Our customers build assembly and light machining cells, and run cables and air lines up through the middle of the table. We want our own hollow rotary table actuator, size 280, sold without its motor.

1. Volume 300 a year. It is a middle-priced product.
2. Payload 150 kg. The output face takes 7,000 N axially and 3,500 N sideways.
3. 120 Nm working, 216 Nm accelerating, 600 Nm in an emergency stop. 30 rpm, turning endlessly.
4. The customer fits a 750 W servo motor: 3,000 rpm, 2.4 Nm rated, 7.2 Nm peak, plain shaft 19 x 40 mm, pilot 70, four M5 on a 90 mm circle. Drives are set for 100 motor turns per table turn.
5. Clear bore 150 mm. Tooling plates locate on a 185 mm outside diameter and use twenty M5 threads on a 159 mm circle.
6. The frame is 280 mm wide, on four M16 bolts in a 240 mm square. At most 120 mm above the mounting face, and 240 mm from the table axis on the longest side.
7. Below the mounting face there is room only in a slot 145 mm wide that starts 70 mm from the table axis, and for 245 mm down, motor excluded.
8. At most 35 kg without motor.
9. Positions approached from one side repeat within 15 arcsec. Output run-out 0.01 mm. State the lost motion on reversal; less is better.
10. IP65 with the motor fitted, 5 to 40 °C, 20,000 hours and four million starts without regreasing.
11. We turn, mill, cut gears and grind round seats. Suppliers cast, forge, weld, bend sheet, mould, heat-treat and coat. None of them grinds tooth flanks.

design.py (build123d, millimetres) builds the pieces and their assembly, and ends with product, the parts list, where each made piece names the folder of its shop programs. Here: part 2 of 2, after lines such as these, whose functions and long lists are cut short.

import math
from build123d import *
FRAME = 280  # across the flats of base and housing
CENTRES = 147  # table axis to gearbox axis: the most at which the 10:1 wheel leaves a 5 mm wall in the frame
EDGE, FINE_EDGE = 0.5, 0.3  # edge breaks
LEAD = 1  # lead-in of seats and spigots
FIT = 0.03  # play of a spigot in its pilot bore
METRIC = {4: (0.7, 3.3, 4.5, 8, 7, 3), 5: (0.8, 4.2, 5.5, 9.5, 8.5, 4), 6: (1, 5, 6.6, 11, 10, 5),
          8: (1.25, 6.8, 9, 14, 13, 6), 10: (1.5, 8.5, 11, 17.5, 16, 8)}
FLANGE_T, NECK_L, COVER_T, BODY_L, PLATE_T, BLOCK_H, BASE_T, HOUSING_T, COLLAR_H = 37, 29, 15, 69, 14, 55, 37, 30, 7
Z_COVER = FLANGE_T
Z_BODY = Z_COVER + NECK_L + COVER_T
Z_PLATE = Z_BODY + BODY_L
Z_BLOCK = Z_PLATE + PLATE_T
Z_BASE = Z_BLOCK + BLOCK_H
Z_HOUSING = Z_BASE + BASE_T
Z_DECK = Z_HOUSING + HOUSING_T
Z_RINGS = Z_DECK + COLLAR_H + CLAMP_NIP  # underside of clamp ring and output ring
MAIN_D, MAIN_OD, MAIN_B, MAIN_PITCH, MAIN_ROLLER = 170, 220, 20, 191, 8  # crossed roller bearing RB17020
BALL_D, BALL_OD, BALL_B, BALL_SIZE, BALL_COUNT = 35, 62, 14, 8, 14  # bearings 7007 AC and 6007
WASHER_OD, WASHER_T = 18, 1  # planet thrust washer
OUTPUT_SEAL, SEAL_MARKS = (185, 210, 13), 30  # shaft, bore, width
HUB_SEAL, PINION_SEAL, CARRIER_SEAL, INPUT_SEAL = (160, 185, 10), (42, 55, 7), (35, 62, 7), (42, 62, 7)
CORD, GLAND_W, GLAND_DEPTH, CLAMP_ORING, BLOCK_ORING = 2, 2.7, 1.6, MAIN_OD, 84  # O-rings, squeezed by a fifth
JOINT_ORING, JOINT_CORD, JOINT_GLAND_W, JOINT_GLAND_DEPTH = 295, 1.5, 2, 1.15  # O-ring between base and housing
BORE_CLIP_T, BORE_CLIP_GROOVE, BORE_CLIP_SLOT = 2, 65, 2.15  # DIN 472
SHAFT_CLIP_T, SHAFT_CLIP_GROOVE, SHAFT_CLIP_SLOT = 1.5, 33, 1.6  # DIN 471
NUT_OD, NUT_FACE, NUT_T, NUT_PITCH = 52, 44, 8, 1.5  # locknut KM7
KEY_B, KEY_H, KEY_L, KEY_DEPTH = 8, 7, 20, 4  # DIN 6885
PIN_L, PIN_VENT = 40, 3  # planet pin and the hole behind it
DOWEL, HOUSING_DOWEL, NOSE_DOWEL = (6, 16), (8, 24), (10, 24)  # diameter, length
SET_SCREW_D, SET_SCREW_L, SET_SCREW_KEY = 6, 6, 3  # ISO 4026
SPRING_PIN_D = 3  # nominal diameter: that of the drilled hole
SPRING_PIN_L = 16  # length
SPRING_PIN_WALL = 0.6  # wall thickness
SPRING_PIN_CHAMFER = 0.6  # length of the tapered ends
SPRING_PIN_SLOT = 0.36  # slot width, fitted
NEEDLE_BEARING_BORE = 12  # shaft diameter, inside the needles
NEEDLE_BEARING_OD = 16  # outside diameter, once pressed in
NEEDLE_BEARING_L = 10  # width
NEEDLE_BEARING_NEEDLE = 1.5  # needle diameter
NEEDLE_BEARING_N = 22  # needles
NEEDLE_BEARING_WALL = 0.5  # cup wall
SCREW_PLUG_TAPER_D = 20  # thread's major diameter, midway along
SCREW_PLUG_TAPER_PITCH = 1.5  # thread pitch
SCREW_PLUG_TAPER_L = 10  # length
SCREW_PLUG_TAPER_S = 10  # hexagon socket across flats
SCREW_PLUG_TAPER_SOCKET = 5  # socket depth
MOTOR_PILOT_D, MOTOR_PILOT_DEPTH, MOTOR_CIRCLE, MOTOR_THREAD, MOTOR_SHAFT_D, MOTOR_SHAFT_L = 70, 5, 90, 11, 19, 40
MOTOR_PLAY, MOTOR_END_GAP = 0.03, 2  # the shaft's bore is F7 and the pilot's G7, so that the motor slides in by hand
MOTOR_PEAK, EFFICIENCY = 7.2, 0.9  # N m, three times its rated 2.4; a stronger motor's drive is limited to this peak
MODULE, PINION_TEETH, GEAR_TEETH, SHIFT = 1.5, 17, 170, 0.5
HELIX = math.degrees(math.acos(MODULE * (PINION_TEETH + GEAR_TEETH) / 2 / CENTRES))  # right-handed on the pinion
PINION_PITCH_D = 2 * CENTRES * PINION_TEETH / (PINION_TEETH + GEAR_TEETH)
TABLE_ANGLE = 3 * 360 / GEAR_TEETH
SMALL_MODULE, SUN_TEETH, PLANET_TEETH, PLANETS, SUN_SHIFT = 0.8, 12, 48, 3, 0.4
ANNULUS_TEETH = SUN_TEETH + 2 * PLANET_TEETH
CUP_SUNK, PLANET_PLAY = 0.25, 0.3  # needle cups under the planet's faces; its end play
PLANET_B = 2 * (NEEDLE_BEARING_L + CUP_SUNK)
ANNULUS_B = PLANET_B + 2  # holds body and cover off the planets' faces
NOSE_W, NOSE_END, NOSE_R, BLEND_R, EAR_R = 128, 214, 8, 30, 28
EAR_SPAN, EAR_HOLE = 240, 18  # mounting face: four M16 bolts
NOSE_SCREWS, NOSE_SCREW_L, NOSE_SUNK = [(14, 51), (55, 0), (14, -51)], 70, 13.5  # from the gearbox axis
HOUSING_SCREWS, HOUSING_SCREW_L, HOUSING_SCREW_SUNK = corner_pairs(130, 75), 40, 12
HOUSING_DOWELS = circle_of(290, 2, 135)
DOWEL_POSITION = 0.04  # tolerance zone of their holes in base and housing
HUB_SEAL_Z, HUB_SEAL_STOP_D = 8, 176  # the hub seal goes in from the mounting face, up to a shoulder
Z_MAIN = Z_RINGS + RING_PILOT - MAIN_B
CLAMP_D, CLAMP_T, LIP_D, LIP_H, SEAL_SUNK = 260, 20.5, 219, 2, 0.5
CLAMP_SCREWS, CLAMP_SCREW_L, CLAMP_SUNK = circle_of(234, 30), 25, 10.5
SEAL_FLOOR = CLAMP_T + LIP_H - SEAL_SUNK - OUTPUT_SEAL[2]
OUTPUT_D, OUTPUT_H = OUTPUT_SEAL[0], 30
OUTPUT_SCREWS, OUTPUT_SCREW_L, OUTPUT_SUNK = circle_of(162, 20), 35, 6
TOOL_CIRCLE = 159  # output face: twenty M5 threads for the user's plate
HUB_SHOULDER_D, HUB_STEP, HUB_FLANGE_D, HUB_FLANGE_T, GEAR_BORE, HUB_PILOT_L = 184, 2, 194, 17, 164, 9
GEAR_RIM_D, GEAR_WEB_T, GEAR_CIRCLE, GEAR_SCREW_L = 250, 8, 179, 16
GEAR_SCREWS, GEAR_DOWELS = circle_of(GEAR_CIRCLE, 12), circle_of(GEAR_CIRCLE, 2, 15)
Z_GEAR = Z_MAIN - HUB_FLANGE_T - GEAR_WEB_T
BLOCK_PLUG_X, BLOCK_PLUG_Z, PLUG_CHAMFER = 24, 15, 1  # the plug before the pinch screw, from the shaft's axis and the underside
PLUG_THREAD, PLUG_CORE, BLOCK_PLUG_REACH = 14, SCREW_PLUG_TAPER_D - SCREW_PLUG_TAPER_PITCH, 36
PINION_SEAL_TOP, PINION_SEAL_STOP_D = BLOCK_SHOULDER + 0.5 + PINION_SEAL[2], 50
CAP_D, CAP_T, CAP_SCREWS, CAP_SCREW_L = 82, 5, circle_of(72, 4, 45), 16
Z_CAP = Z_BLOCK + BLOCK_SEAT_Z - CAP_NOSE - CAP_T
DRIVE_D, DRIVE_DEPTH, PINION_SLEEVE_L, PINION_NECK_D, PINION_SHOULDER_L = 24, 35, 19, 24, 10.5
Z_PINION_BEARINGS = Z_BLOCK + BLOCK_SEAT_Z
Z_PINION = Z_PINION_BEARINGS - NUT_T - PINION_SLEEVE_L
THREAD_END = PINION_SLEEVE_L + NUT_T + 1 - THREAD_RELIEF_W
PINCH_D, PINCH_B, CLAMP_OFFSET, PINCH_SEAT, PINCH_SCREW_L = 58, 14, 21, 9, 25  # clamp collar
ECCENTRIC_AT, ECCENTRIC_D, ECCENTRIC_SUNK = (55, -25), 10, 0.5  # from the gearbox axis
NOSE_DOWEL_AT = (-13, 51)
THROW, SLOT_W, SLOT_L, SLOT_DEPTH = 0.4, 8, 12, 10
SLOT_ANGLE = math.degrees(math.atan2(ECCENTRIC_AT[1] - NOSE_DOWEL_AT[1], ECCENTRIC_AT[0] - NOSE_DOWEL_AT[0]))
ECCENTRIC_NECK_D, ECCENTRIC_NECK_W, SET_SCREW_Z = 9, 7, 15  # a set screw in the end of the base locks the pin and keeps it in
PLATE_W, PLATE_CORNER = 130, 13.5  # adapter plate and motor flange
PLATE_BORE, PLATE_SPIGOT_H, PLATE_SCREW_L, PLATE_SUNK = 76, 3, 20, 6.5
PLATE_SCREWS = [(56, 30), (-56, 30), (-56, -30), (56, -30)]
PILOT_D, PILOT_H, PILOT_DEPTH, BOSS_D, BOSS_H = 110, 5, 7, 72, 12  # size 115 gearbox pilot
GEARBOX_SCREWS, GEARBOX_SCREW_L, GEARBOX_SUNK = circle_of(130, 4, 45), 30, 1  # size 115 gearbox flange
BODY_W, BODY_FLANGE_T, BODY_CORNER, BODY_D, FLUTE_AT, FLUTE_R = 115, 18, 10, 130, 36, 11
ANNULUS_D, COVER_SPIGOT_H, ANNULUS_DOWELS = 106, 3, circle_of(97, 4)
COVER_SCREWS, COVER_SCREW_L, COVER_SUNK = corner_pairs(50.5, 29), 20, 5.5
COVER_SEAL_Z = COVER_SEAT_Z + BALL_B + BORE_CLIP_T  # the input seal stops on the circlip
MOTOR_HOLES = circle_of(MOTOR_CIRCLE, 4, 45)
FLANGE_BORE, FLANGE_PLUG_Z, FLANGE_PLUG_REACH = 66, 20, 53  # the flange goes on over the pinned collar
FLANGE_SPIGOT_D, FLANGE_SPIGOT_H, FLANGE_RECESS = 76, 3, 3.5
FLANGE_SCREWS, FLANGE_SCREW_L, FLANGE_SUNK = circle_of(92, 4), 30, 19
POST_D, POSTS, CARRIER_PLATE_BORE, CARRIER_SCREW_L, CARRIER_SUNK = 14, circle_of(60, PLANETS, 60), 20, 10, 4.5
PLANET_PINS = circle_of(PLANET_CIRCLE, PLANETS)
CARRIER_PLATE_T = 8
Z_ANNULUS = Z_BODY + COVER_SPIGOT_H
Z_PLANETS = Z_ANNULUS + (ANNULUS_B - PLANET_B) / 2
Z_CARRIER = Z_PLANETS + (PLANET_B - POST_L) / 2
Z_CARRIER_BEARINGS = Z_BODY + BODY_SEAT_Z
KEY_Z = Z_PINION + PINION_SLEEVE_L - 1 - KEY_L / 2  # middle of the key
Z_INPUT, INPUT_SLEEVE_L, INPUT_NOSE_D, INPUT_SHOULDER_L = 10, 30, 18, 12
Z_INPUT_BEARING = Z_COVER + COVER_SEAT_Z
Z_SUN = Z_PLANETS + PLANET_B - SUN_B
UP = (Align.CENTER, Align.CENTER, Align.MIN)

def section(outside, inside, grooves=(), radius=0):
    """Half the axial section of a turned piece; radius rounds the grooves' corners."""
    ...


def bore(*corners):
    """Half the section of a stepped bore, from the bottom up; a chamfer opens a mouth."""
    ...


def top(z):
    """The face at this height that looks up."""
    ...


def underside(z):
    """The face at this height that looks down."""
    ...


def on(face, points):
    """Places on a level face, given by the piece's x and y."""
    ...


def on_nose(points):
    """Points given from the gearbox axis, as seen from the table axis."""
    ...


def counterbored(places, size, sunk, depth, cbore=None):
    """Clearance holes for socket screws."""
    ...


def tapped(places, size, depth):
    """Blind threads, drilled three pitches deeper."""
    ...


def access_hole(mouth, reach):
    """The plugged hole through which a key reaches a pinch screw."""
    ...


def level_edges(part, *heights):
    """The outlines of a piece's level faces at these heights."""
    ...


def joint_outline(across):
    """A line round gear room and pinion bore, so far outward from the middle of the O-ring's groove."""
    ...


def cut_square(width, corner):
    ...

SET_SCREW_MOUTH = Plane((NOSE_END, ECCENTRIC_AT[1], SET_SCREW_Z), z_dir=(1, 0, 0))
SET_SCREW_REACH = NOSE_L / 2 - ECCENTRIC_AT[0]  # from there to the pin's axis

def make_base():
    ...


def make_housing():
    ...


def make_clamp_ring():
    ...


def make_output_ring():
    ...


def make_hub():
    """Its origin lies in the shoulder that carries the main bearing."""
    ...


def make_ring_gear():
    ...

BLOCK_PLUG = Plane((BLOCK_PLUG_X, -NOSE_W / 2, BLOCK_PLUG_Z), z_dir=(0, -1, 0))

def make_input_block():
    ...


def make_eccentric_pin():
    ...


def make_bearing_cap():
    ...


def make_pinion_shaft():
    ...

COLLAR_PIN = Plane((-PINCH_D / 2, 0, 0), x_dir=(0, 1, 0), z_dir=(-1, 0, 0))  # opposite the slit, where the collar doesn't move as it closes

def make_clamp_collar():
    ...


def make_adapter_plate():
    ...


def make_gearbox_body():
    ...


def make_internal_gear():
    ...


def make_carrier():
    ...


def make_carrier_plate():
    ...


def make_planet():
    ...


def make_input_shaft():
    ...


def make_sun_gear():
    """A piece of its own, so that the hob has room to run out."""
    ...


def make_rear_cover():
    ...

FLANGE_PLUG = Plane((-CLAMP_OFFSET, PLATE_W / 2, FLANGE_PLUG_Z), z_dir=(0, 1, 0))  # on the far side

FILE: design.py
def make_motor_flange():
    crown = FLANGE_T + FLANGE_SPIGOT_H
    with BuildPart() as flange:
        extrude(cut_square(PLATE_W, PLATE_CORNER), FLANGE_T)
        chamfer(level_edges(flange, 0, FLANGE_T), EDGE)
        Cylinder((FLANGE_SPIGOT_D - FIT) / 2, crown, align=UP)
        chamfer(level_edges(flange, crown), EDGE)
        revolve(bore((MOTOR_PILOT_D + MOTOR_PLAY, 0, EDGE), (MOTOR_PILOT_D + MOTOR_PLAY, MOTOR_PILOT_DEPTH, 0),
                     (FLANGE_BORE, MOTOR_PILOT_DEPTH, 0), (FLANGE_BORE, crown, EDGE)), Axis.Z, mode=Mode.SUBTRACT)
        add(counterbored(on(underside(0), FLANGE_SCREWS), 6, FLANGE_SUNK, FLANGE_T), mode=Mode.SUBTRACT)
        add(tapped(on(underside(0), MOTOR_HOLES), 5, MOTOR_THREAD), mode=Mode.SUBTRACT)
        add(access_hole(FLANGE_PLUG, FLANGE_PLUG_REACH), mode=Mode.SUBTRACT)
    return flange.part


# ================================================================ bought pieces
def make_screw(size, length):
    pitch, _, _, _, head, key = METRIC[size]
    with BuildPart() as screw:
        revolve(section([(size, -length, 0.6 * pitch), (size, 0, 0), (head, 0, 0), (head, size, size / 10)], [(0, -length, 0), (0, size, 0)]), Axis.Z)
        with BuildSketch(top(size)):
            RegularPolygon(key / 2, 6, major_radius=False)
        extrude(amount=-0.55 * size, mode=Mode.SUBTRACT)
    return screw.part


def make_screw_plug_taper_plug():
    with BuildPart() as plug:
        with Locations((0, 0, -SCREW_PLUG_TAPER_L / 2)):  # the thread tapers 1:16
            Cone(SCREW_PLUG_TAPER_D / 2 - SCREW_PLUG_TAPER_L / 64, SCREW_PLUG_TAPER_D / 2 + SCREW_PLUG_TAPER_L / 64, SCREW_PLUG_TAPER_L)
        chamfer(plug.edges().group_by(Axis.Z)[0] + plug.edges().group_by(Axis.Z)[-1], 0.6 * SCREW_PLUG_TAPER_PITCH)
        with BuildSketch():
            RegularPolygon(SCREW_PLUG_TAPER_S / 2, 6, major_radius=False)
        extrude(amount=-SCREW_PLUG_TAPER_SOCKET, mode=Mode.SUBTRACT)
    return plug.part


def make_set_screw():
    with BuildPart() as screw:
        revolve(section([(SET_SCREW_D, -SET_SCREW_L, 0.6), (SET_SCREW_D, 0, 0)], [(0, -SET_SCREW_L, 0), (0, 0, 0)]), Axis.Z)
        with BuildSketch():
            RegularPolygon(SET_SCREW_KEY / 2, 6, major_radius=False)
        extrude(amount=-0.4 * SET_SCREW_D, mode=Mode.SUBTRACT)
    return screw.part


def make_dowel(diameter, length):
    with BuildPart() as pin:
        revolve(section([(diameter, 0, diameter / 12), (diameter, length, diameter / 12)], [(0, 0, 0), (0, length, 0)]), Axis.Z)
    return pin.part


def make_spring_pin_pin():
    with BuildPart() as pin:
        with Locations((0, 0, -SPRING_PIN_L / 2)):
            Cylinder(SPRING_PIN_D / 2, SPRING_PIN_L)
            chamfer(pin.edges().filter_by(GeomType.CIRCLE), SPRING_PIN_CHAMFER, 0.5 * SPRING_PIN_WALL)
            Cylinder(SPRING_PIN_D / 2 - SPRING_PIN_WALL, SPRING_PIN_L, mode=Mode.SUBTRACT)
        with Locations((0, -SPRING_PIN_D / 2, -SPRING_PIN_L / 2)):
            Box(SPRING_PIN_SLOT, SPRING_PIN_D, SPRING_PIN_L, mode=Mode.SUBTRACT)
    return pin.part


def make_main_bearing_outer():
    r, h, middle = MAIN_PITCH / 2 + 0.25, MAIN_ROLLER * math.sqrt(0.5), MAIN_B / 2
    track = [(2 * r, 0, 0), (2 * r, middle - h, 0), (2 * (r + h), middle, 0), (2 * r, middle + h, 0), (2 * r, MAIN_B, 0)]
    with BuildPart() as ring:
        revolve(section([(MAIN_OD, 0, LEAD), (MAIN_OD, MAIN_B, LEAD)], track), Axis.Z)
    return ring.part


def make_main_bearing_inner():
    r, h, middle = MAIN_PITCH / 2, MAIN_ROLLER * math.sqrt(0.5), MAIN_B / 2
    ridge = [(2 * r - 0.5, 0, 0), (2 * r - 0.5, middle - h, 0), (2 * r, middle - h, 0), (2 * (r + h), middle, 0), (2 * r, middle + h, 0),
             (2 * r - 0.5, middle + h, 0), (2 * r - 0.5, MAIN_B, 0)]
    with BuildPart() as ring:
        revolve(section(ridge, [(MAIN_D, 0, LEAD), (MAIN_D, MAIN_B, LEAD)]), Axis.Z)
    return ring.part


BALL_PITCH = (BALL_D + BALL_OD) / 2


def make_ball_bearing_outer():
    lip = BALL_PITCH + 0.6 * BALL_SIZE
    with BuildPart() as ring:
        revolve(section([(BALL_OD, 0, LEAD), (BALL_OD, BALL_B, LEAD)], [(lip, 0, 0), (lip, BALL_B, 0)]), Axis.Z)
        with Locations((0, 0, BALL_B / 2)):
            Torus(BALL_PITCH / 2, BALL_SIZE / 2 + 0.03, mode=Mode.SUBTRACT)
    return ring.part


def make_ball_bearing_inner():
    """With its balls."""
    land = BALL_PITCH - 0.6 * BALL_SIZE
    with BuildPart() as ring:
        revolve(section([(land, 0, 0), (land, BALL_B, 0)], [(BALL_D, 0, LEAD), (BALL_D, BALL_B, LEAD)]), Axis.Z)
        with Locations((0, 0, BALL_B / 2)):
            with PolarLocations(BALL_PITCH / 2, BALL_COUNT, 180 / BALL_COUNT):
                Sphere(BALL_SIZE / 2)
    return ring.part


def make_needle_bearing_cup():
    with BuildPart() as cup:
        Cylinder(NEEDLE_BEARING_OD / 2, NEEDLE_BEARING_L)
        fillet(cup.edges().filter_by(GeomType.CIRCLE), 0.8 * NEEDLE_BEARING_WALL)  # drawn and rolled over
        Cylinder(NEEDLE_BEARING_OD / 2 - NEEDLE_BEARING_WALL, NEEDLE_BEARING_L - 2 * NEEDLE_BEARING_WALL, mode=Mode.SUBTRACT)
        Cylinder(NEEDLE_BEARING_BORE / 2 + 0.2 * NEEDLE_BEARING_NEEDLE, NEEDLE_BEARING_L, mode=Mode.SUBTRACT)  # the lips keep the cage in
    return Pos(0, 0, NEEDLE_BEARING_L / 2) * cup.part


def make_needle_bearing_needles():
    middle, room = (NEEDLE_BEARING_BORE + NEEDLE_BEARING_NEEDLE) / 2, NEEDLE_BEARING_L - 2 * NEEDLE_BEARING_WALL
    with BuildPart() as needles:
        Cylinder(middle + 0.25 * NEEDLE_BEARING_NEEDLE, room - 0.2)  # the cage
        Cylinder(middle - 0.2 * NEEDLE_BEARING_NEEDLE, room, mode=Mode.SUBTRACT)
        with PolarLocations(middle, NEEDLE_BEARING_N):
            Cylinder(NEEDLE_BEARING_NEEDLE / 2 - 0.01, room - 0.4 * NEEDLE_BEARING_NEEDLE - 0.6)
    return Pos(0, 0, NEEDLE_BEARING_L / 2) * needles.part


def make_thrust_washer():
    with BuildPart() as washer:
        Cylinder(WASHER_OD / 2, WASHER_T, align=UP)
        Hole(NEEDLE_BEARING_BORE / 2 + 0.03)
    return washer.part


def make_seal(shaft, housing, width, dust_lip=False, marks=0):
    """A rotary shaft seal; its air side lies on z = 0, and its lips are drawn as they sit on the shaft."""
    r, room = shaft / 2, (housing - shaft) / 2
    case = [(0.93, 0), (1, 0.1), (1, 0.9), (0.93, 1), (0.76, 1), (0.72, 0.95), (0.72, 0.28)]
    lip = [(0.3, 0.28), (0.25, 0.42), (0.3, 0.56), (0.3, 0.76), (0.36, 0.8), (0.36, 0.88), (0.3, 0.95), (0.23, 0.95), (0, 0.72), (0.205, 0.28)]
    lip += [(0.21, 0.18), (0, 0.1), (0, 0.04), (0.12, 0)] if dust_lip else [(0.22, 0)]
    with BuildPart() as seal:
        with BuildSketch(Plane.XZ):
            with BuildLine():
                Polyline(*[(r + a * room, b * width) for a, b in case], *[(r + a * width, b * width) for a, b in lip], close=True)
            make_face()
            with Locations((r + 0.34 * width, 0.66 * width)):
                Circle(0.07 * width)  # the garter spring
        revolve(axis=Axis.Z)
        if marks:  # dents that the mould's pins leave in the face
            with PolarLocations(r + room / 2, marks):
                Box(4, 1, 1.2, mode=Mode.SUBTRACT)
            with BuildSketch(Plane.XZ):  # and the line inside them where case and lip meet
                with Locations((r + 0.3 * room, 0)):
                    Rectangle(0.5, 0.6)
            revolve(axis=Axis.Z, mode=Mode.SUBTRACT)
    return seal.part


def make_oring(bore_d):
    with BuildPart() as ring:
        Torus((bore_d + CORD) / 2, CORD / 2)
    return ring.part


def make_joint_oring():
    """A round O-ring, as it lies in the base's groove."""
    path = joint_outline(0).wire()
    with BuildPart() as ring:
        with BuildSketch(Plane(path @ 0, z_dir=path % 0)):
            Circle(JOINT_CORD / 2)
        sweep(path=path)
    return ring.part


def make_bore_circlip():
    outer, lug, back, hole, gap = BORE_CLIP_GROOVE / 2, 7.3, 5.5, 2.5, 8.1
    reach, across = outer - lug + hole, gap / 2 + hole
    turn = math.asin(across / reach)
    with BuildPart() as ring:
        with BuildSketch() as flat:
            Circle(outer + back)
            with Locations((0, -0.2 * back)):
                Circle(outer - 0.8 * back, mode=Mode.SUBTRACT)
            with Locations(Location((0, 0, 0), (0, 0, math.degrees(turn)))):
                with Locations((-gap / 4, -outer)):
                    Rectangle(2 * hole + gap / 2, 2 * lug)
            mirror(about=Plane.YZ)
            Circle(outer, mode=Mode.INTERSECT)
            Rectangle(gap, 2 * outer, align=(Align.CENTER, Align.MAX), mode=Mode.SUBTRACT)
            fillet(flat.vertices(), 0.2 * back)
            with Locations(*[(side * across, -reach * math.cos(turn)) for side in (-1, 1)]):
                Circle(hole / 2, mode=Mode.SUBTRACT)
        extrude(amount=BORE_CLIP_T)
    return ring.part


def make_shaft_circlip():
    inner, lug, back, hole, wide, gap = SHAFT_CLIP_GROOVE / 2, 5.6, 3.9, 2.5, 5, 5
    across = (gap + wide) / 2
    with BuildPart() as ring:
        with BuildSketch() as flat:
            with Locations((0, 0.2 * back)):
                Circle(inner + 0.8 * back)
            with Locations((-across, -0.6 * inner), (across, -0.6 * inner)):
                Rectangle(wide, inner + lug, align=(Align.CENTER, Align.MAX))
            Circle(inner + lug, mode=Mode.INTERSECT)
            Circle(inner, mode=Mode.SUBTRACT)
            Rectangle(gap, inner + 2 * lug, align=(Align.CENTER, Align.MAX), mode=Mode.SUBTRACT)
            fillet(flat.vertices(), 0.15 * back)
            down = math.sqrt((inner + lug - hole) ** 2 - across**2)
            with Locations((-across, -down), (across, -down)):
                Circle(hole / 2, mode=Mode.SUBTRACT)
        extrude(amount=SHAFT_CLIP_T)
    return ring.part


def make_locknut():
    with BuildPart() as nut:
        revolve(section([(NUT_OD, 0, EDGE), (NUT_OD, NUT_T - 2, 0), (NUT_FACE, NUT_T, 0)], [(BALL_D, 0, EDGE), (BALL_D, NUT_T, EDGE)]), Axis.Z)
        with PolarLocations(NUT_OD / 2, 4):
            Box(4, 5, NUT_T, align=UP, mode=Mode.SUBTRACT)  # for the spanner
    return nut.part


def make_key():
    with BuildPart() as key:
        with BuildSketch():
            SlotOverall(KEY_L, KEY_B)
        extrude(amount=KEY_H)
        chamfer(level_edges(key, 0, KEY_H), 0.3)
    return key.part


# ================================================================ assembly
def table(z, at=(0, 0), flip=False):
    """A place on the turning table."""
    return Rot(0, 0, TABLE_ANGLE) * frame(z, at, flip)


def frame(z, at=(0, 0), flip=False):
    """A place measured from the table axis."""
    return Pos(*at, z) * Rot(180 * flip, 0, 0)


def drive(z, at=(0, 0), flip=False):
    """A place measured from the gearbox axis."""
    return Pos(CENTRES, 0, 0) * frame(z, at, flip)


def copies(name, count, first=1):
    return [f"{name}-{k}" for k in range(first, first + count)]


def put(names, way, travel, **more):
    """A step of the assembly: the copies come from above (1), from below (-1) or along a vector."""
    return {"put": [names] if isinstance(names, str) else names, "from": way if isinstance(way, list) else [0, 0, way], "travel": travel, **more}


def bearing(name, k):
    return [f"{name} outer ring-{k}", f"{name} inner ring-{k}"]


if __name__ == "__main__":
    ball_outer, ball_inner = make_ball_bearing_outer(), make_ball_bearing_inner()
    needle_cup, needles = make_needle_bearing_cup(), make_needle_bearing_needles()
    collar, pinch_screw, plug = make_clamp_collar(), make_screw(6, PINCH_SCREW_L), make_screw_plug_taper_plug()
    dowel, housing_dowel, collar_pin, washer = make_dowel(*DOWEL), make_dowel(*HOUSING_DOWEL), make_spring_pin_pin(), make_thrust_washer()
    bore_circlip, shaft_circlip, planet, planet_pin = make_bore_circlip(), make_shaft_circlip(), make_planet(), make_dowel(NEEDLE_BEARING_BORE, PIN_L)
    clamp_screw, output_screw, gear_screw = make_screw(6, CLAMP_SCREW_L), make_screw(5, OUTPUT_SCREW_L), make_screw(6, GEAR_SCREW_L)
    housing_screw, nose_screw, cap_screw = make_screw(8, HOUSING_SCREW_L), make_screw(10, NOSE_SCREW_L), make_screw(4, CAP_SCREW_L)
    plate_screw, gearbox_screw, cover_screw = make_screw(6, PLATE_SCREW_L), make_screw(8, GEARBOX_SCREW_L), make_screw(5, COVER_SCREW_L)
    flange_screw, carrier_screw = make_screw(6, FLANGE_SCREW_L), make_screw(4, CARRIER_SCREW_L)
    pinion_collar, motor_collar = drive(Z_BLOCK + BLOCK_PLUG_Z), drive(FLANGE_PLUG_Z) * Rot(0, 0, 180)
    in_collar = Pos(CLAMP_OFFSET, -PINCH_SEAT, 0) * Rot(90, 0, 0)
    angular_seats = [Z_PINION_BEARINGS, Z_PINION_BEARINGS + BALL_B]
    ball_seats = [Z_CARRIER_BEARINGS, Z_CARRIER_BEARINGS + BALL_B, Z_INPUT_BEARING]
    needle_seats = [drive(Z_PLANETS + CUP_SUNK + k * NEEDLE_BEARING_L, at) for at in PLANET_PINS for k in range(2)]

    assembly = Compound(children=[
        frame(Z_BASE) * make_base(),  # Base-1
        frame(Z_HOUSING) * make_housing(),  # Housing-1
        *[frame(Z_BASE + HOUSING_SCREW_SUNK, at, True) * housing_screw for at in HOUSING_SCREWS],  # Housing screw
        *[frame(Z_HOUSING - HOUSING_DOWEL[1] / 2, at) * housing_dowel for at in HOUSING_DOWELS],  # Housing dowel
        frame(Z_HOUSING - JOINT_GLAND_DEPTH / 2) * make_joint_oring(),  # Housing O-ring-1
        frame(Z_BASE + HUB_SEAL_Z) * make_seal(*HUB_SEAL, True),  # Hub seal-1
        frame(Z_MAIN) * make_main_bearing_outer(),  # Main bearing outer ring-1
        table(Z_MAIN) * make_main_bearing_inner(),  # Main bearing inner ring-1
        frame(Z_RINGS - GLAND_DEPTH / 2) * make_oring(CLAMP_ORING),  # Clamp ring O-ring-1
        frame(Z_RINGS) * make_clamp_ring(),  # Clamp ring-1
        *[frame(Z_RINGS + CLAMP_T - CLAMP_SUNK, at) * clamp_screw for at in CLAMP_SCREWS],  # Clamp ring screw
        frame(Z_RINGS + SEAL_FLOOR + OUTPUT_SEAL[2], flip=True) * make_seal(*OUTPUT_SEAL, True, SEAL_MARKS),  # Output seal-1
        table(Z_RINGS) * make_output_ring(),  # Output ring-1
        *[table(Z_RINGS + OUTPUT_H - OUTPUT_SUNK, at) * output_screw for at in OUTPUT_SCREWS],  # Output ring screw
        table(Z_MAIN) * make_hub(),  # Hub-1
        table(Z_GEAR) * make_ring_gear(),  # Ring gear-1
        *[table(Z_GEAR, at, True) * gear_screw for at in GEAR_SCREWS],  # Gear screw
        *[table(Z_MAIN - HUB_FLANGE_T - DOWEL[1] / 2, at) * dowel for at in GEAR_DOWELS],  # Gear dowel
        drive(Z_BLOCK) * make_input_block(),  # Input block-1
        drive(Z_BASE - GLAND_DEPTH / 2) * make_oring(BLOCK_ORING),  # Block O-ring-1
        *[drive(Z_DECK - NOSE_SUNK, at) * nose_screw for at in NOSE_SCREWS],  # Nose screw
        drive(Z_BASE - NOSE_DOWEL[1] / 2, NOSE_DOWEL_AT) * make_dowel(*NOSE_DOWEL),  # Nose dowel-1
        drive(Z_BASE - SLOT_DEPTH, ECCENTRIC_AT) * Rot(0, 0, SLOT_ANGLE) * make_eccentric_pin(),  # Eccentric pin-1

        frame(Z_BASE) * SET_SCREW_MOUTH.offset(ECCENTRIC_NECK_D / 2 + SET_SCREW_L - SET_SCREW_REACH).location * make_set_screw(),  # Set screw-1
        *[drive(z) * ball_outer for z in angular_seats],  # Angular bearing outer ring
        *[drive(z) * ball_inner for z in angular_seats],  # Angular bearing inner ring
        drive(Z_CAP) * make_bearing_cap(),  # Bearing cap-1
        *[drive(Z_CAP, at, True) * cap_screw for at in CAP_SCREWS],  # Cap screw
        drive(Z_BLOCK + PINION_SEAL_TOP - PINION_SEAL[2]) * make_seal(*PINION_SEAL),  # Pinion seal-1
        drive(Z_PINION) * make_pinion_shaft(),  # Pinion shaft-1
        drive(Z_PINION_BEARINGS - NUT_T) * make_locknut(),  # Locknut-1
        *[place * collar for place in (pinion_collar, motor_collar)],  # Clamp collar
        *[place * in_collar * pinch_screw for place in (pinion_collar, motor_collar)],  # Pinch screw
        *[place * COLLAR_PIN.location * collar_pin for place in (pinion_collar, motor_collar)],  # Collar pin
        *[drive(z) * mouth.location * plug for z, mouth in ((Z_BLOCK, BLOCK_PLUG), (0, FLANGE_PLUG))],  # Access plug
        drive(Z_PLATE) * make_adapter_plate(),  # Adapter plate-1
        *[drive(Z_PLATE + PLATE_SUNK, at, True) * plate_screw for at in PLATE_SCREWS],  # Plate screw
        drive(Z_BODY) * make_gearbox_body(),  # Gearbox body-1
        *[drive(Z_PLATE - BODY_FLANGE_T + GEARBOX_SUNK, at, True) * gearbox_screw for at in GEARBOX_SCREWS],  # Gearbox screw
        drive(Z_ANNULUS) * make_internal_gear(),  # Internal gear-1
        *[drive(Z_ANNULUS + ANNULUS_B - DOWEL[1] / 2, at) * dowel for at in ANNULUS_DOWELS],  # Internal gear dowel
        drive(Z_CARRIER) * make_carrier(),  # Carrier-1
        drive(KEY_Z, (DRIVE_D / 2 - KEY_DEPTH, 0)) * Rot(0, 90, 0) * make_key(),  # Key-1
        drive(Z_PLATE + BOSS_H, flip=True) * make_seal(*CARRIER_SEAL),  # Carrier seal-1
        *[drive(z) * bore_circlip for z in (Z_CARRIER_BEARINGS + 2 * BALL_B, Z_INPUT_BEARING + BALL_B)],  # Bore circlip
        *[drive(z) * shaft_circlip for z in (Z_CARRIER_BEARINGS + 2 * BALL_B, Z_INPUT_BEARING - SHAFT_CLIP_T)],  # Shaft circlip
        drive(Z_CARRIER - CARRIER_PLATE_T) * make_carrier_plate(),  # Carrier plate-1
        *[drive(Z_CARRIER - CARRIER_PLATE_T + CARRIER_SUNK, at, True) * carrier_screw for at in POSTS],  # Carrier screw
        *[drive(Z_CARRIER - CARRIER_PLATE_T, at) * planet_pin for at in PLANET_PINS],  # Planet pin
        *[drive(Z_PLANETS, at) * Rot(0, 0, 180 / PLANET_TEETH) * planet for at in PLANET_PINS],  # Planet
        *[place * needle_cup for place in needle_seats],  # Needle cup
        *[place * needles for place in needle_seats],  # Needle cage
        *[drive(z, at) * washer for z in (Z_PLANETS - WASHER_T, Z_PLANETS + PLANET_B) for at in PLANET_PINS],  # Thrust washer
        drive(Z_INPUT) * make_input_shaft(),  # Input shaft-1
        drive(Z_SUN) * make_sun_gear(),  # Sun gear-1
        *[drive(z) * ball_outer for z in ball_seats],  # Ball bearing outer ring
        *[drive(z) * ball_inner for z in ball_seats],  # Ball bearing inner ring
        drive(Z_COVER + COVER_SEAL_Z) * make_seal(*INPUT_SEAL),  # Input seal-1
        drive(Z_COVER) * make_rear_cover(),  # Rear cover-1
        *[drive(Z_COVER + NECK_L + COVER_SUNK, at, True) * cover_screw for at in COVER_SCREWS],  # Cover screw
        drive(0) * make_motor_flange(),  # Motor flange-1
        *[drive(FLANGE_SUNK, at, True) * flange_screw for at in FLANGE_SCREWS],  # Flange screw
    ])

    def made(folder, material, finish, **more):
        return {"folder": folder, "material": material, "finish": finish, **more}

    def bought(name, material, finish, grams, **more):
        return {"bought": name, "material": material, "finish": finish, "grams": grams, **more}

    def screw(size, length, finish="blackened steel"):
        return {"bought": f"ISO4762 M{size}x{length}", "finish": finish}

    def seal(sizes, grams, kind="type A, nbr", finish="black rubber"):
        return bought("rotary shaft seal {} x {} x {}, ".format(*sizes) + kind, "rubber", finish, grams)

    def pin(diameter, length, grams, standard="ISO 8734", fit="m6"):
        return bought(f"hardened dowel pin {diameter} {fit} x {length}, steel, {standard}", "hardened steel, 60 HRC", "ground steel", grams)

    def plug_thread(mouth):
        return [{"male": False, "d": SCREW_PLUG_TAPER_D, "pitch": SCREW_PLUG_TAPER_PITCH, "from": list(mouth.origin), "to": list(mouth.offset(-PLUG_THREAD).origin)}]

    def dowel_holes(z):
        return {"general": "ISO 2768-mK", "features": [{"at": [*at, z], "size": "H7", "position": DOWEL_POSITION} for at in HOUSING_DOWELS]}

    def hinge(name, on_body, at):
        return {"name": name, "type": "hinge", "on": on_body, "moves": name, "at": at, "axis": [0, 0, 1]}

    ALUMINIUM, ALLOY, CASE = "aluminium 6061-T6", "alloy steel 42CrMo4", "case-hardening steel 16MnCr5"
    BLACK = "#37383c anodised aluminium"
    MAIN_BEARING = f"crossed roller bearing {MAIN_D} x {MAIN_OD} x {MAIN_B}, RB17020, preloaded, 62 kN"
    ANGULAR_BEARING = f"angular contact ball bearing 7007 AC, {BALL_D} x {BALL_OD} x {BALL_B}, sealed, paired back to back"
    BALL_BEARING = f"deep groove ball bearing 6007-2RS, {BALL_D} x {BALL_OD} x {BALL_B}"
    NEEDLE_BEARING = "drawn cup needle bearing HK1210, 12 x 16 x 10"
    TABLE_RATIO, GEARBOX_RATIO = GEAR_TEETH / PINION_TEETH, 1 + ANNULUS_TEETH / SUN_TEETH
    Z_TOP = Z_RINGS + OUTPUT_H
    planet_numbers = range(1, PLANETS + 1)

    product = {
        "name": "Hollow rotary table 280, 100:1, with planetary gearbox",
        "yearly": 300,
        "pieces": {
            "Base": made("base", ALUMINIUM, BLACK),
            "Housing": made("housing", ALUMINIUM, BLACK),
            "Clamp ring": made("clamp_ring", "steel C45", "blackened steel"),
            "Output ring": made("output_ring", ALLOY, "blackened steel"),
            "Hub": made("hub", ALLOY, "blackened steel"),
            "Ring gear": made("ring_gear", ALLOY, "steel"),
            "Input block": made("input_block", ALUMINIUM, BLACK, threads=plug_thread(BLOCK_PLUG)),
            "Eccentric pin": made("eccentric_pin", "stainless steel 303", "stainless steel"),
            "Bearing cap": made("bearing_cap", "steel C45", "steel"),
            "Pinion shaft": made("pinion_shaft", CASE, "ground steel",
                                 threads=[{"male": True, "d": BALL_D, "pitch": NUT_PITCH, "from": [0, 0, PINION_SLEEVE_L], "to": [0, 0, THREAD_END]}]),
            "Clamp collar": made("clamp_collar", ALLOY, "blackened steel"),
            "Adapter plate": made("adapter_plate", ALUMINIUM, "#c3c6c9 anodised aluminium"),
            "Gearbox body": made("gearbox_body", ALUMINIUM, "#bdb09b anodised aluminium"),
            "Internal gear": made("internal_gear", ALLOY, "steel"),
            "Carrier": made("carrier", ALLOY, "ground steel"),
            "Carrier plate": made("carrier_plate", ALLOY, "steel"),
            "Planet": made("planet", CASE, "ground steel"),
            "Input shaft": made("input_shaft", ALLOY, "ground steel"),
            "Sun gear": made("sun_gear", CASE, "ground steel"),
            "Rear cover": made("rear_cover", ALUMINIUM, BLACK),
            "Motor flange": made("motor_flange", ALUMINIUM, BLACK, threads=plug_thread(FLANGE_PLUG)),
            "Main bearing outer ring": bought(MAIN_BEARING, "bearing steel", "ground steel", 1270),
            "Main bearing inner ring": bought(MAIN_BEARING, "bearing steel", "ground steel", 940),
            "Angular bearing outer ring": bought(ANGULAR_BEARING, "bearing steel", "ground steel", 75),
            "Angular bearing inner ring": bought(ANGULAR_BEARING, "bearing steel", "ground steel", 78),
            "Ball bearing outer ring": bought(BALL_BEARING, "bearing steel", "ground steel", 75),
            "Ball bearing inner ring": bought(BALL_BEARING, "bearing steel", "ground steel", 78),
            "Needle cup": bought(NEEDLE_BEARING, "case-hardened sheet steel", "bright steel", 2.5),
            "Needle cage": bought(NEEDLE_BEARING, "bearing steel 100Cr6 needles in a steel cage", "bright steel", 2.1),
            "Thrust washer": bought("shim ring 12 x 18 x 1, steel, DIN 988", "steel strip, cold rolled", "steel", 1.1),
            "Output seal": seal(OUTPUT_SEAL, 190, "type AS, fkm", "#35605a rubber"),
            "Hub seal": seal(HUB_SEAL, 130, "type AS, nbr"),
            "Pinion seal": seal(PINION_SEAL, 17),
            "Carrier seal": seal(CARRIER_SEAL, 30),
            "Input seal": seal(INPUT_SEAL, 27, "type A, fkm"),
            "Clamp ring O-ring": {"bought": f"ORING {CLAMP_ORING}x{CORD}", "material": "rubber NBR"},
            "Block O-ring": {"bought": f"ORING {BLOCK_ORING}x{CORD}", "material": "rubber NBR"},
            "Housing O-ring": bought(f"O-ring {JOINT_ORING} x {JOINT_CORD}, NBR 70", "rubber NBR", "black rubber", 2.1),
            "Bore circlip": bought("bore circlip DIN 472 62 x 2, groove 65 x 2.15", "spring steel", "blackened spring steel", 12),
            "Shaft circlip": bought("shaft circlip DIN 471 35 x 1.5, groove 33 x 1.6", "spring steel", "blackened spring steel", 4),
            "Locknut": bought("bearing locknut KM7, M35 x 1.5", "steel", "blackened steel", 53,
                              threads=[{"male": False, "d": BALL_D, "pitch": NUT_PITCH, "from": [0, 0, 0], "to": [0, 0, NUT_T]}]),
            "Key": bought("parallel key DIN6885 A 8 x 7 x 20, steel C45", "steel C45", "bright steel", 8),
            "Planet pin": pin(NEEDLE_BEARING_BORE, PIN_L, 35.5, "lapped", "h6"),
            "Gear dowel": pin(*DOWEL, 3.5),
            "Internal gear dowel": pin(*DOWEL, 3.5),
            "Housing dowel": pin(*HOUSING_DOWEL, 9.5),
            "Nose dowel": pin(*NOSE_DOWEL, 14.5),
            "Collar pin": bought("slotted spring pin ISO 8752 3 x 16, heavy duty, 6.32 kN", "spring steel", "oiled spring steel", 0.528, flexible=True),
            "Set screw": {"bought": f"ISO4026 M{SET_SCREW_D}x{SET_SCREW_L}", "finish": "blackened steel"},
            "Access plug": bought("taper screw plug DIN906 M20x1.5, steel, hexagon socket 10", "mild steel S235", "blackened steel", 19.3,
                                  threads=[{"male": True, "d": SCREW_PLUG_TAPER_D, "pitch": SCREW_PLUG_TAPER_PITCH, "taper": "1:16",
                                            "from": [0, 0, 0], "to": [0, 0, -SCREW_PLUG_TAPER_L]}]),
            "Clamp ring screw": screw(6, CLAMP_SCREW_L),
            "Output ring screw": screw(5, OUTPUT_SCREW_L, "zinc steel"),
            "Gear screw": screw(6, GEAR_SCREW_L),
            "Housing screw": screw(8, HOUSING_SCREW_L),
            "Nose screw": screw(10, NOSE_SCREW_L),
            "Cap screw": screw(4, CAP_SCREW_L),
            "Pinch screw": screw(6, PINCH_SCREW_L),
            "Plate screw": screw(6, PLATE_SCREW_L),
            "Gearbox screw": screw(8, GEARBOX_SCREW_L),
            "Carrier screw": screw(4, CARRIER_SCREW_L),
            "Cover screw": screw(5, COVER_SCREW_L),
            "Flange screw": screw(6, FLANGE_SCREW_L),
        },
        "bodies": {
            "frame": ["Base-1"],
            "table": ["Output ring-1", "Hub-1", "Ring gear-1", "Main bearing inner ring-1", *copies("Output ring screw", len(OUTPUT_SCREWS)),
                      *copies("Gear screw", len(GEAR_SCREWS)), *copies("Gear dowel", len(GEAR_DOWELS))],
            "pinion": ["Pinion shaft-1", "Locknut-1", "Clamp collar-1", "Pinch screw-1", "Collar pin-1", "Key-1", "Carrier-1", "Carrier plate-1", "Shaft circlip-1",
                       *copies("Angular bearing inner ring", 2), *copies("Ball bearing inner ring", 2), *copies("Carrier screw", PLANETS),
                       *copies("Planet pin", PLANETS), *copies("Needle cage", 2 * PLANETS), *copies("Thrust washer", 2 * PLANETS)],
            **{f"planet {k}": [f"Planet-{k}", *copies("Needle cup", 2, 2 * k - 1)] for k in planet_numbers},
            "input": ["Input shaft-1", "Sun gear-1", "Ball bearing inner ring-3", "Shaft circlip-2", "Clamp collar-2", "Pinch screw-2", "Collar pin-2"],
        },
        # Seals and bearings are drawn at their nominal sizes; the seals' rubber jackets are 0.3 larger
        "joins": [
            ["Output seal-1", "Clamp ring-1", "press"], ["Hub seal-1", "Base-1", "press"], ["Pinion seal-1", "Input block-1", "press"],
            ["Carrier seal-1", "Gearbox body-1", "press"], ["Input seal-1", "Rear cover-1", "press"],
            ["Nose dowel-1", "Input block-1", "press"], ["Collar pin-1", "Clamp collar-1", "press"], ["Collar pin-2", "Clamp collar-2", "press"],
            *[[name, "Base-1", "press"] for name in copies("Housing dowel", len(HOUSING_DOWELS))],
            *[[name, "Hub-1", "press"] for name in copies("Gear dowel", len(GEAR_DOWELS))],
            *[[name, "Gearbox body-1", "press"] for name in copies("Internal gear dowel", len(ANNULUS_DOWELS))],
            *[[name, "Carrier-1", "press"] for name in copies("Planet pin", PLANETS) + copies("Ball bearing inner ring", 2)],
            *[[name, "Pinion shaft-1", "press"] for name in copies("Angular bearing inner ring", 2)],
            ["Ball bearing inner ring-3", "Input shaft-1", "press"], ["Sun gear-1", "Input shaft-1", "press"],
            *[[name, f"Planet-{k}", "press"] for k in planet_numbers for name in copies("Needle cup", 2, 2 * k - 1)],
            ["Clamp collar-1", "Pinion shaft-1", "clamp"], ["Pinion shaft-1", "Carrier-1", "clamp"],
            ["Clamp collar-2", "Input shaft-1", "clamp"],  # only nipped up until the buyer's motor shaft is in the sleeve
            ["Bore circlip-1", "Gearbox body-1", "snap"], ["Bore circlip-2", "Rear cover-1", "snap"],
            ["Shaft circlip-1", "Carrier-1", "snap"], ["Shaft circlip-2", "Input shaft-1", "snap"],
        ],
        # All axes turn without end. The buyer's servo motor drives the input, and its brake and encoder serve the table:
        # its rated torque gives the 216 N m that accelerate it, its peak 648, and 3000 rpm give 30. The gears don't lock themselves.
        "joints": [
            hinge("table", "frame", [0, 0, Z_MAIN + MAIN_B / 2]),
            hinge("pinion", "frame", [CENTRES, 0, Z_PINION_BEARINGS + BALL_B]),
            *[hinge(f"planet {k}", "pinion", [*at, Z_PLANETS + PLANET_B / 2]) for k, at in zip(planet_numbers, on_nose(PLANET_PINS))],
            hinge("input", "frame", [CENTRES, 0, Z_INPUT_BEARING + BALL_B / 2]),
        ],
        # Power runs from the input to the table; the couples are counted back from the table
        "couples": [
            {"follows": "pinion", "drive": "table", "ratio": -TABLE_RATIO, "between": ["Pinion shaft-1", "Ring gear-1"]},
            *[{"follows": f"planet {k}", "drive": "pinion", "ratio": -ANNULUS_TEETH / PLANET_TEETH, "between": [f"Planet-{k}", "Internal gear-1"], "planet": True}
              for k in planet_numbers],
            {"follows": "input", "drive": "pinion", "ratio": GEARBOX_RATIO, "between": ["Sun gear-1", "Planet-1"], "planet": True},
        ],
        # Screws are class 10.9 or better. They and the locknut take thread locker, the plugs thread sealant. Output seal and carrier
        # seal go on over a sleeve that lifts off, the others over their tracks' cones. An inner ring is backed up while its shaft is
        # pressed in. The grease, which is put in for life, and the liquid gasket on the gearbox's flat joints and on the shoulders
        # of the main bearing's inner ring, are not drawn
        "order": [
            {"put": ["Base-1"]},
            put(copies("Housing dowel", len(HOUSING_DOWELS)), 1, 20),
            put("Housing O-ring-1", 1, 20),
            {"group": "head", "steps": [
                {"put": ["Housing-1"]},
                put(bearing("Main bearing", 1), 1, 25),
                put("Clamp ring O-ring-1", 1, 10),
                put("Clamp ring-1", 1, 10),
                put(copies("Clamp ring screw", len(CLAMP_SCREWS)), 1, 40),  # crosswise to 6 N m
                {"group": "wheel", "steps": [
                    {"put": ["Hub-1"]},
                    put(copies("Gear dowel", len(GEAR_DOWELS)), -1, 45),
                    put("Ring gear-1", -1, 45),
                    put(copies("Gear screw", len(GEAR_SCREWS)), -1, 45),
                ]},
                put("@wheel", -1, 45),
                put("Output ring-1", 1, 30),
                put(copies("Output ring screw", len(OUTPUT_SCREWS)), 1, 45),  # crosswise to 5 N m and no more: the ring stands clear of the hub
                put("Output seal-1", 1, 30),
            ]},
            put("@head", 1, 50),
            put(copies("Housing screw", len(HOUSING_SCREWS)), -1, 55),
            put("Hub seal-1", -1, 25),
            {"group": "block", "steps": [
                {"put": ["Input block-1"]},
                put("Pinion seal-1", -1, 70),
                put("Nose dowel-1", 1, 20),
                put("Block O-ring-1", 1, 20),
            ]},
            put("@block", -1, 20),
            put(copies("Nose screw", len(NOSE_SCREWS)), 1, 90),  # only nipped up for now
            put("Eccentric pin-1", 1, 85),
            {"group": "spindle", "steps": [
                {"put": ["Pinion shaft-1"]},
                put(bearing("Angular bearing", 2), -1, 60),
                put(bearing("Angular bearing", 1), -1, 45),
                put("Locknut-1", -1, 35),
                put("Bearing cap-1", -1, 35),
                put("Clamp collar-1", -1, 30),
                put("Collar pin-1", [-1, 0, 0], 20),
                put("Pinch screw-1", [0, -1, 0], 40),  # left slack
            ]},
            # The pinion passes its seal from the air side, and turns as its teeth slide into mesh
            put("@spindle", -1, 115, lead=math.pi * PINION_PITCH_D / math.tan(math.radians(HELIX)), at=[CENTRES, 0, Z_BASE]),
            put(copies("Cap screw", len(CAP_SCREWS)), -1, 45),  # crosswise to 2 N m and no more: the cap stands clear of the block
            # The eccentric pin is turned until the backlash is right at the tightest tooth, for the coldest use, and locked. It holds
            # the block while the nose screws go to 50 N m; then these hold 650 N m about the dowel, where the motor's peak makes 100.
            put("Set screw-1", [1, 0, 0], 15),
            put("Adapter plate-1", -1, 10),
            put(copies("Plate screw", len(PLATE_SCREWS)), -1, 30),
            {"group": "gearbox", "steps": [
                {"put": ["Gearbox body-1"]},
                put(bearing("Ball bearing", 1), 1, 45),
                put(bearing("Ball bearing", 2), 1, 30),
                put("Bore circlip-1", 1, 15),
                put(copies("Internal gear dowel", len(ANNULUS_DOWELS)), -1, 40),
                put("Internal gear-1", -1, 30),
                {"group": "carrier", "steps": [
                    {"put": ["Carrier-1"]},
                    put(copies("Planet pin", PLANETS), -1, 45),
                    put(copies("Thrust washer", PLANETS, PLANETS + 1), -1, 35),
                    *[step for k in planet_numbers for step in (
                        {"group": f"planet {k}", "steps": [
                            {"put": [f"Planet-{k}"]},
                            put([f"Needle cup-{2 * k - 1}", f"Needle cage-{2 * k - 1}"], -1, 15),
                            put([f"Needle cup-{2 * k}", f"Needle cage-{2 * k}"], 1, 15),
                        ]},
                        put(f"@planet {k}", -1, 35))],
                    put(copies("Thrust washer", PLANETS), -1, 15),
                    put("Carrier plate-1", -1, 15),
                    put(copies("Carrier screw", PLANETS), -1, 20),
                ]},
                put("@carrier", -1, 125),
                put("Shaft circlip-1", 1, 55),
                put("Carrier seal-1", 1, 50),
                put("Key-1", [1, 0, 0], 15),
                {"group": "cover", "steps": [
                    {"put": ["Rear cover-1"]},
                    put(bearing("Ball bearing", 3), 1, 45),
                    put("Bore circlip-2", 1, 30),
                    {"group": "input", "steps": [{"put": ["Input shaft-1"]}, put("Sun gear-1", 1, 20)]},
                    put("@input", 1, 85),
                    put("Shaft circlip-2", -1, 50),
                    put("Input seal-1", 1, 50),  # air side first
                ]},
                put("@cover", -1, 35),
                put(copies("Cover screw", len(COVER_SCREWS)), -1, 30),
            ]},
            put("@gearbox", -1, 60),  # the pinch screw is drawn tight through its plug hole, and the gearbox screws after it
            put(copies("Gearbox screw", len(GEARBOX_SCREWS)), -1, 35),
            put("Access plug-1", [0, -1, 0], 20),
            put("Clamp collar-2", -1, 25),
            put("Collar pin-2", [1, 0, 0], 20),
            put("Pinch screw-2", [0, 1, 0], 40),
            put("Motor flange-1", -1, 35),
            put(copies("Flange screw", len(FLANGE_SCREWS)), -1, 55),
            put("Access plug-2", [0, 1, 0], 20),
        ],
        "show": [{"move": {"table": 90}, "seconds": 1.5}, {"move": {"table": 180}, "seconds": 1.5}, {"move": {"table": 360}, "seconds": 1.5},
                 {"move": {"table": 0}, "seconds": 2}],
        "tools": [{"on": "Output ring-1", "at": [0, 0, Z_TOP], "payload_kg": 150}],
        "carries": [{"on": ["Output ring-1"], "newtons": 7000}],
        "stands": False,
        "mounted": ["Base-1"],
        "tolerances": {"Base": dowel_holes(BASE_T - HOUSING_DOWEL[1] / 4), "Housing": dowel_holes(HOUSING_DOWEL[1] / 4)},
        "spec": {
            "size": [FRAME / 2 + NOSE_END, FRAME, round(Z_TOP)],
            "grams": 29000,
            "ip": 65,  # once the buyer's motor closes the flange
            "mates": [["Base-1", f"holes {EAR_SPAN}"], ["Output ring-1", f"PCD {TOOL_CIRCLE}"], ["Motor flange-1", f"PCD {MOTOR_CIRCLE}"]],
            "loads": [{"joint": "table", "newton_metres": MOTOR_PEAK * GEARBOX_RATIO * TABLE_RATIO * EFFICIENCY},  # over the 600 of an emergency stop
                      {"on": "Output ring-1", "newtons": 3500, "way": [0, 1, 0], "at": [0, -OUTPUT_D / 2, Z_TOP]}],
        },
    }
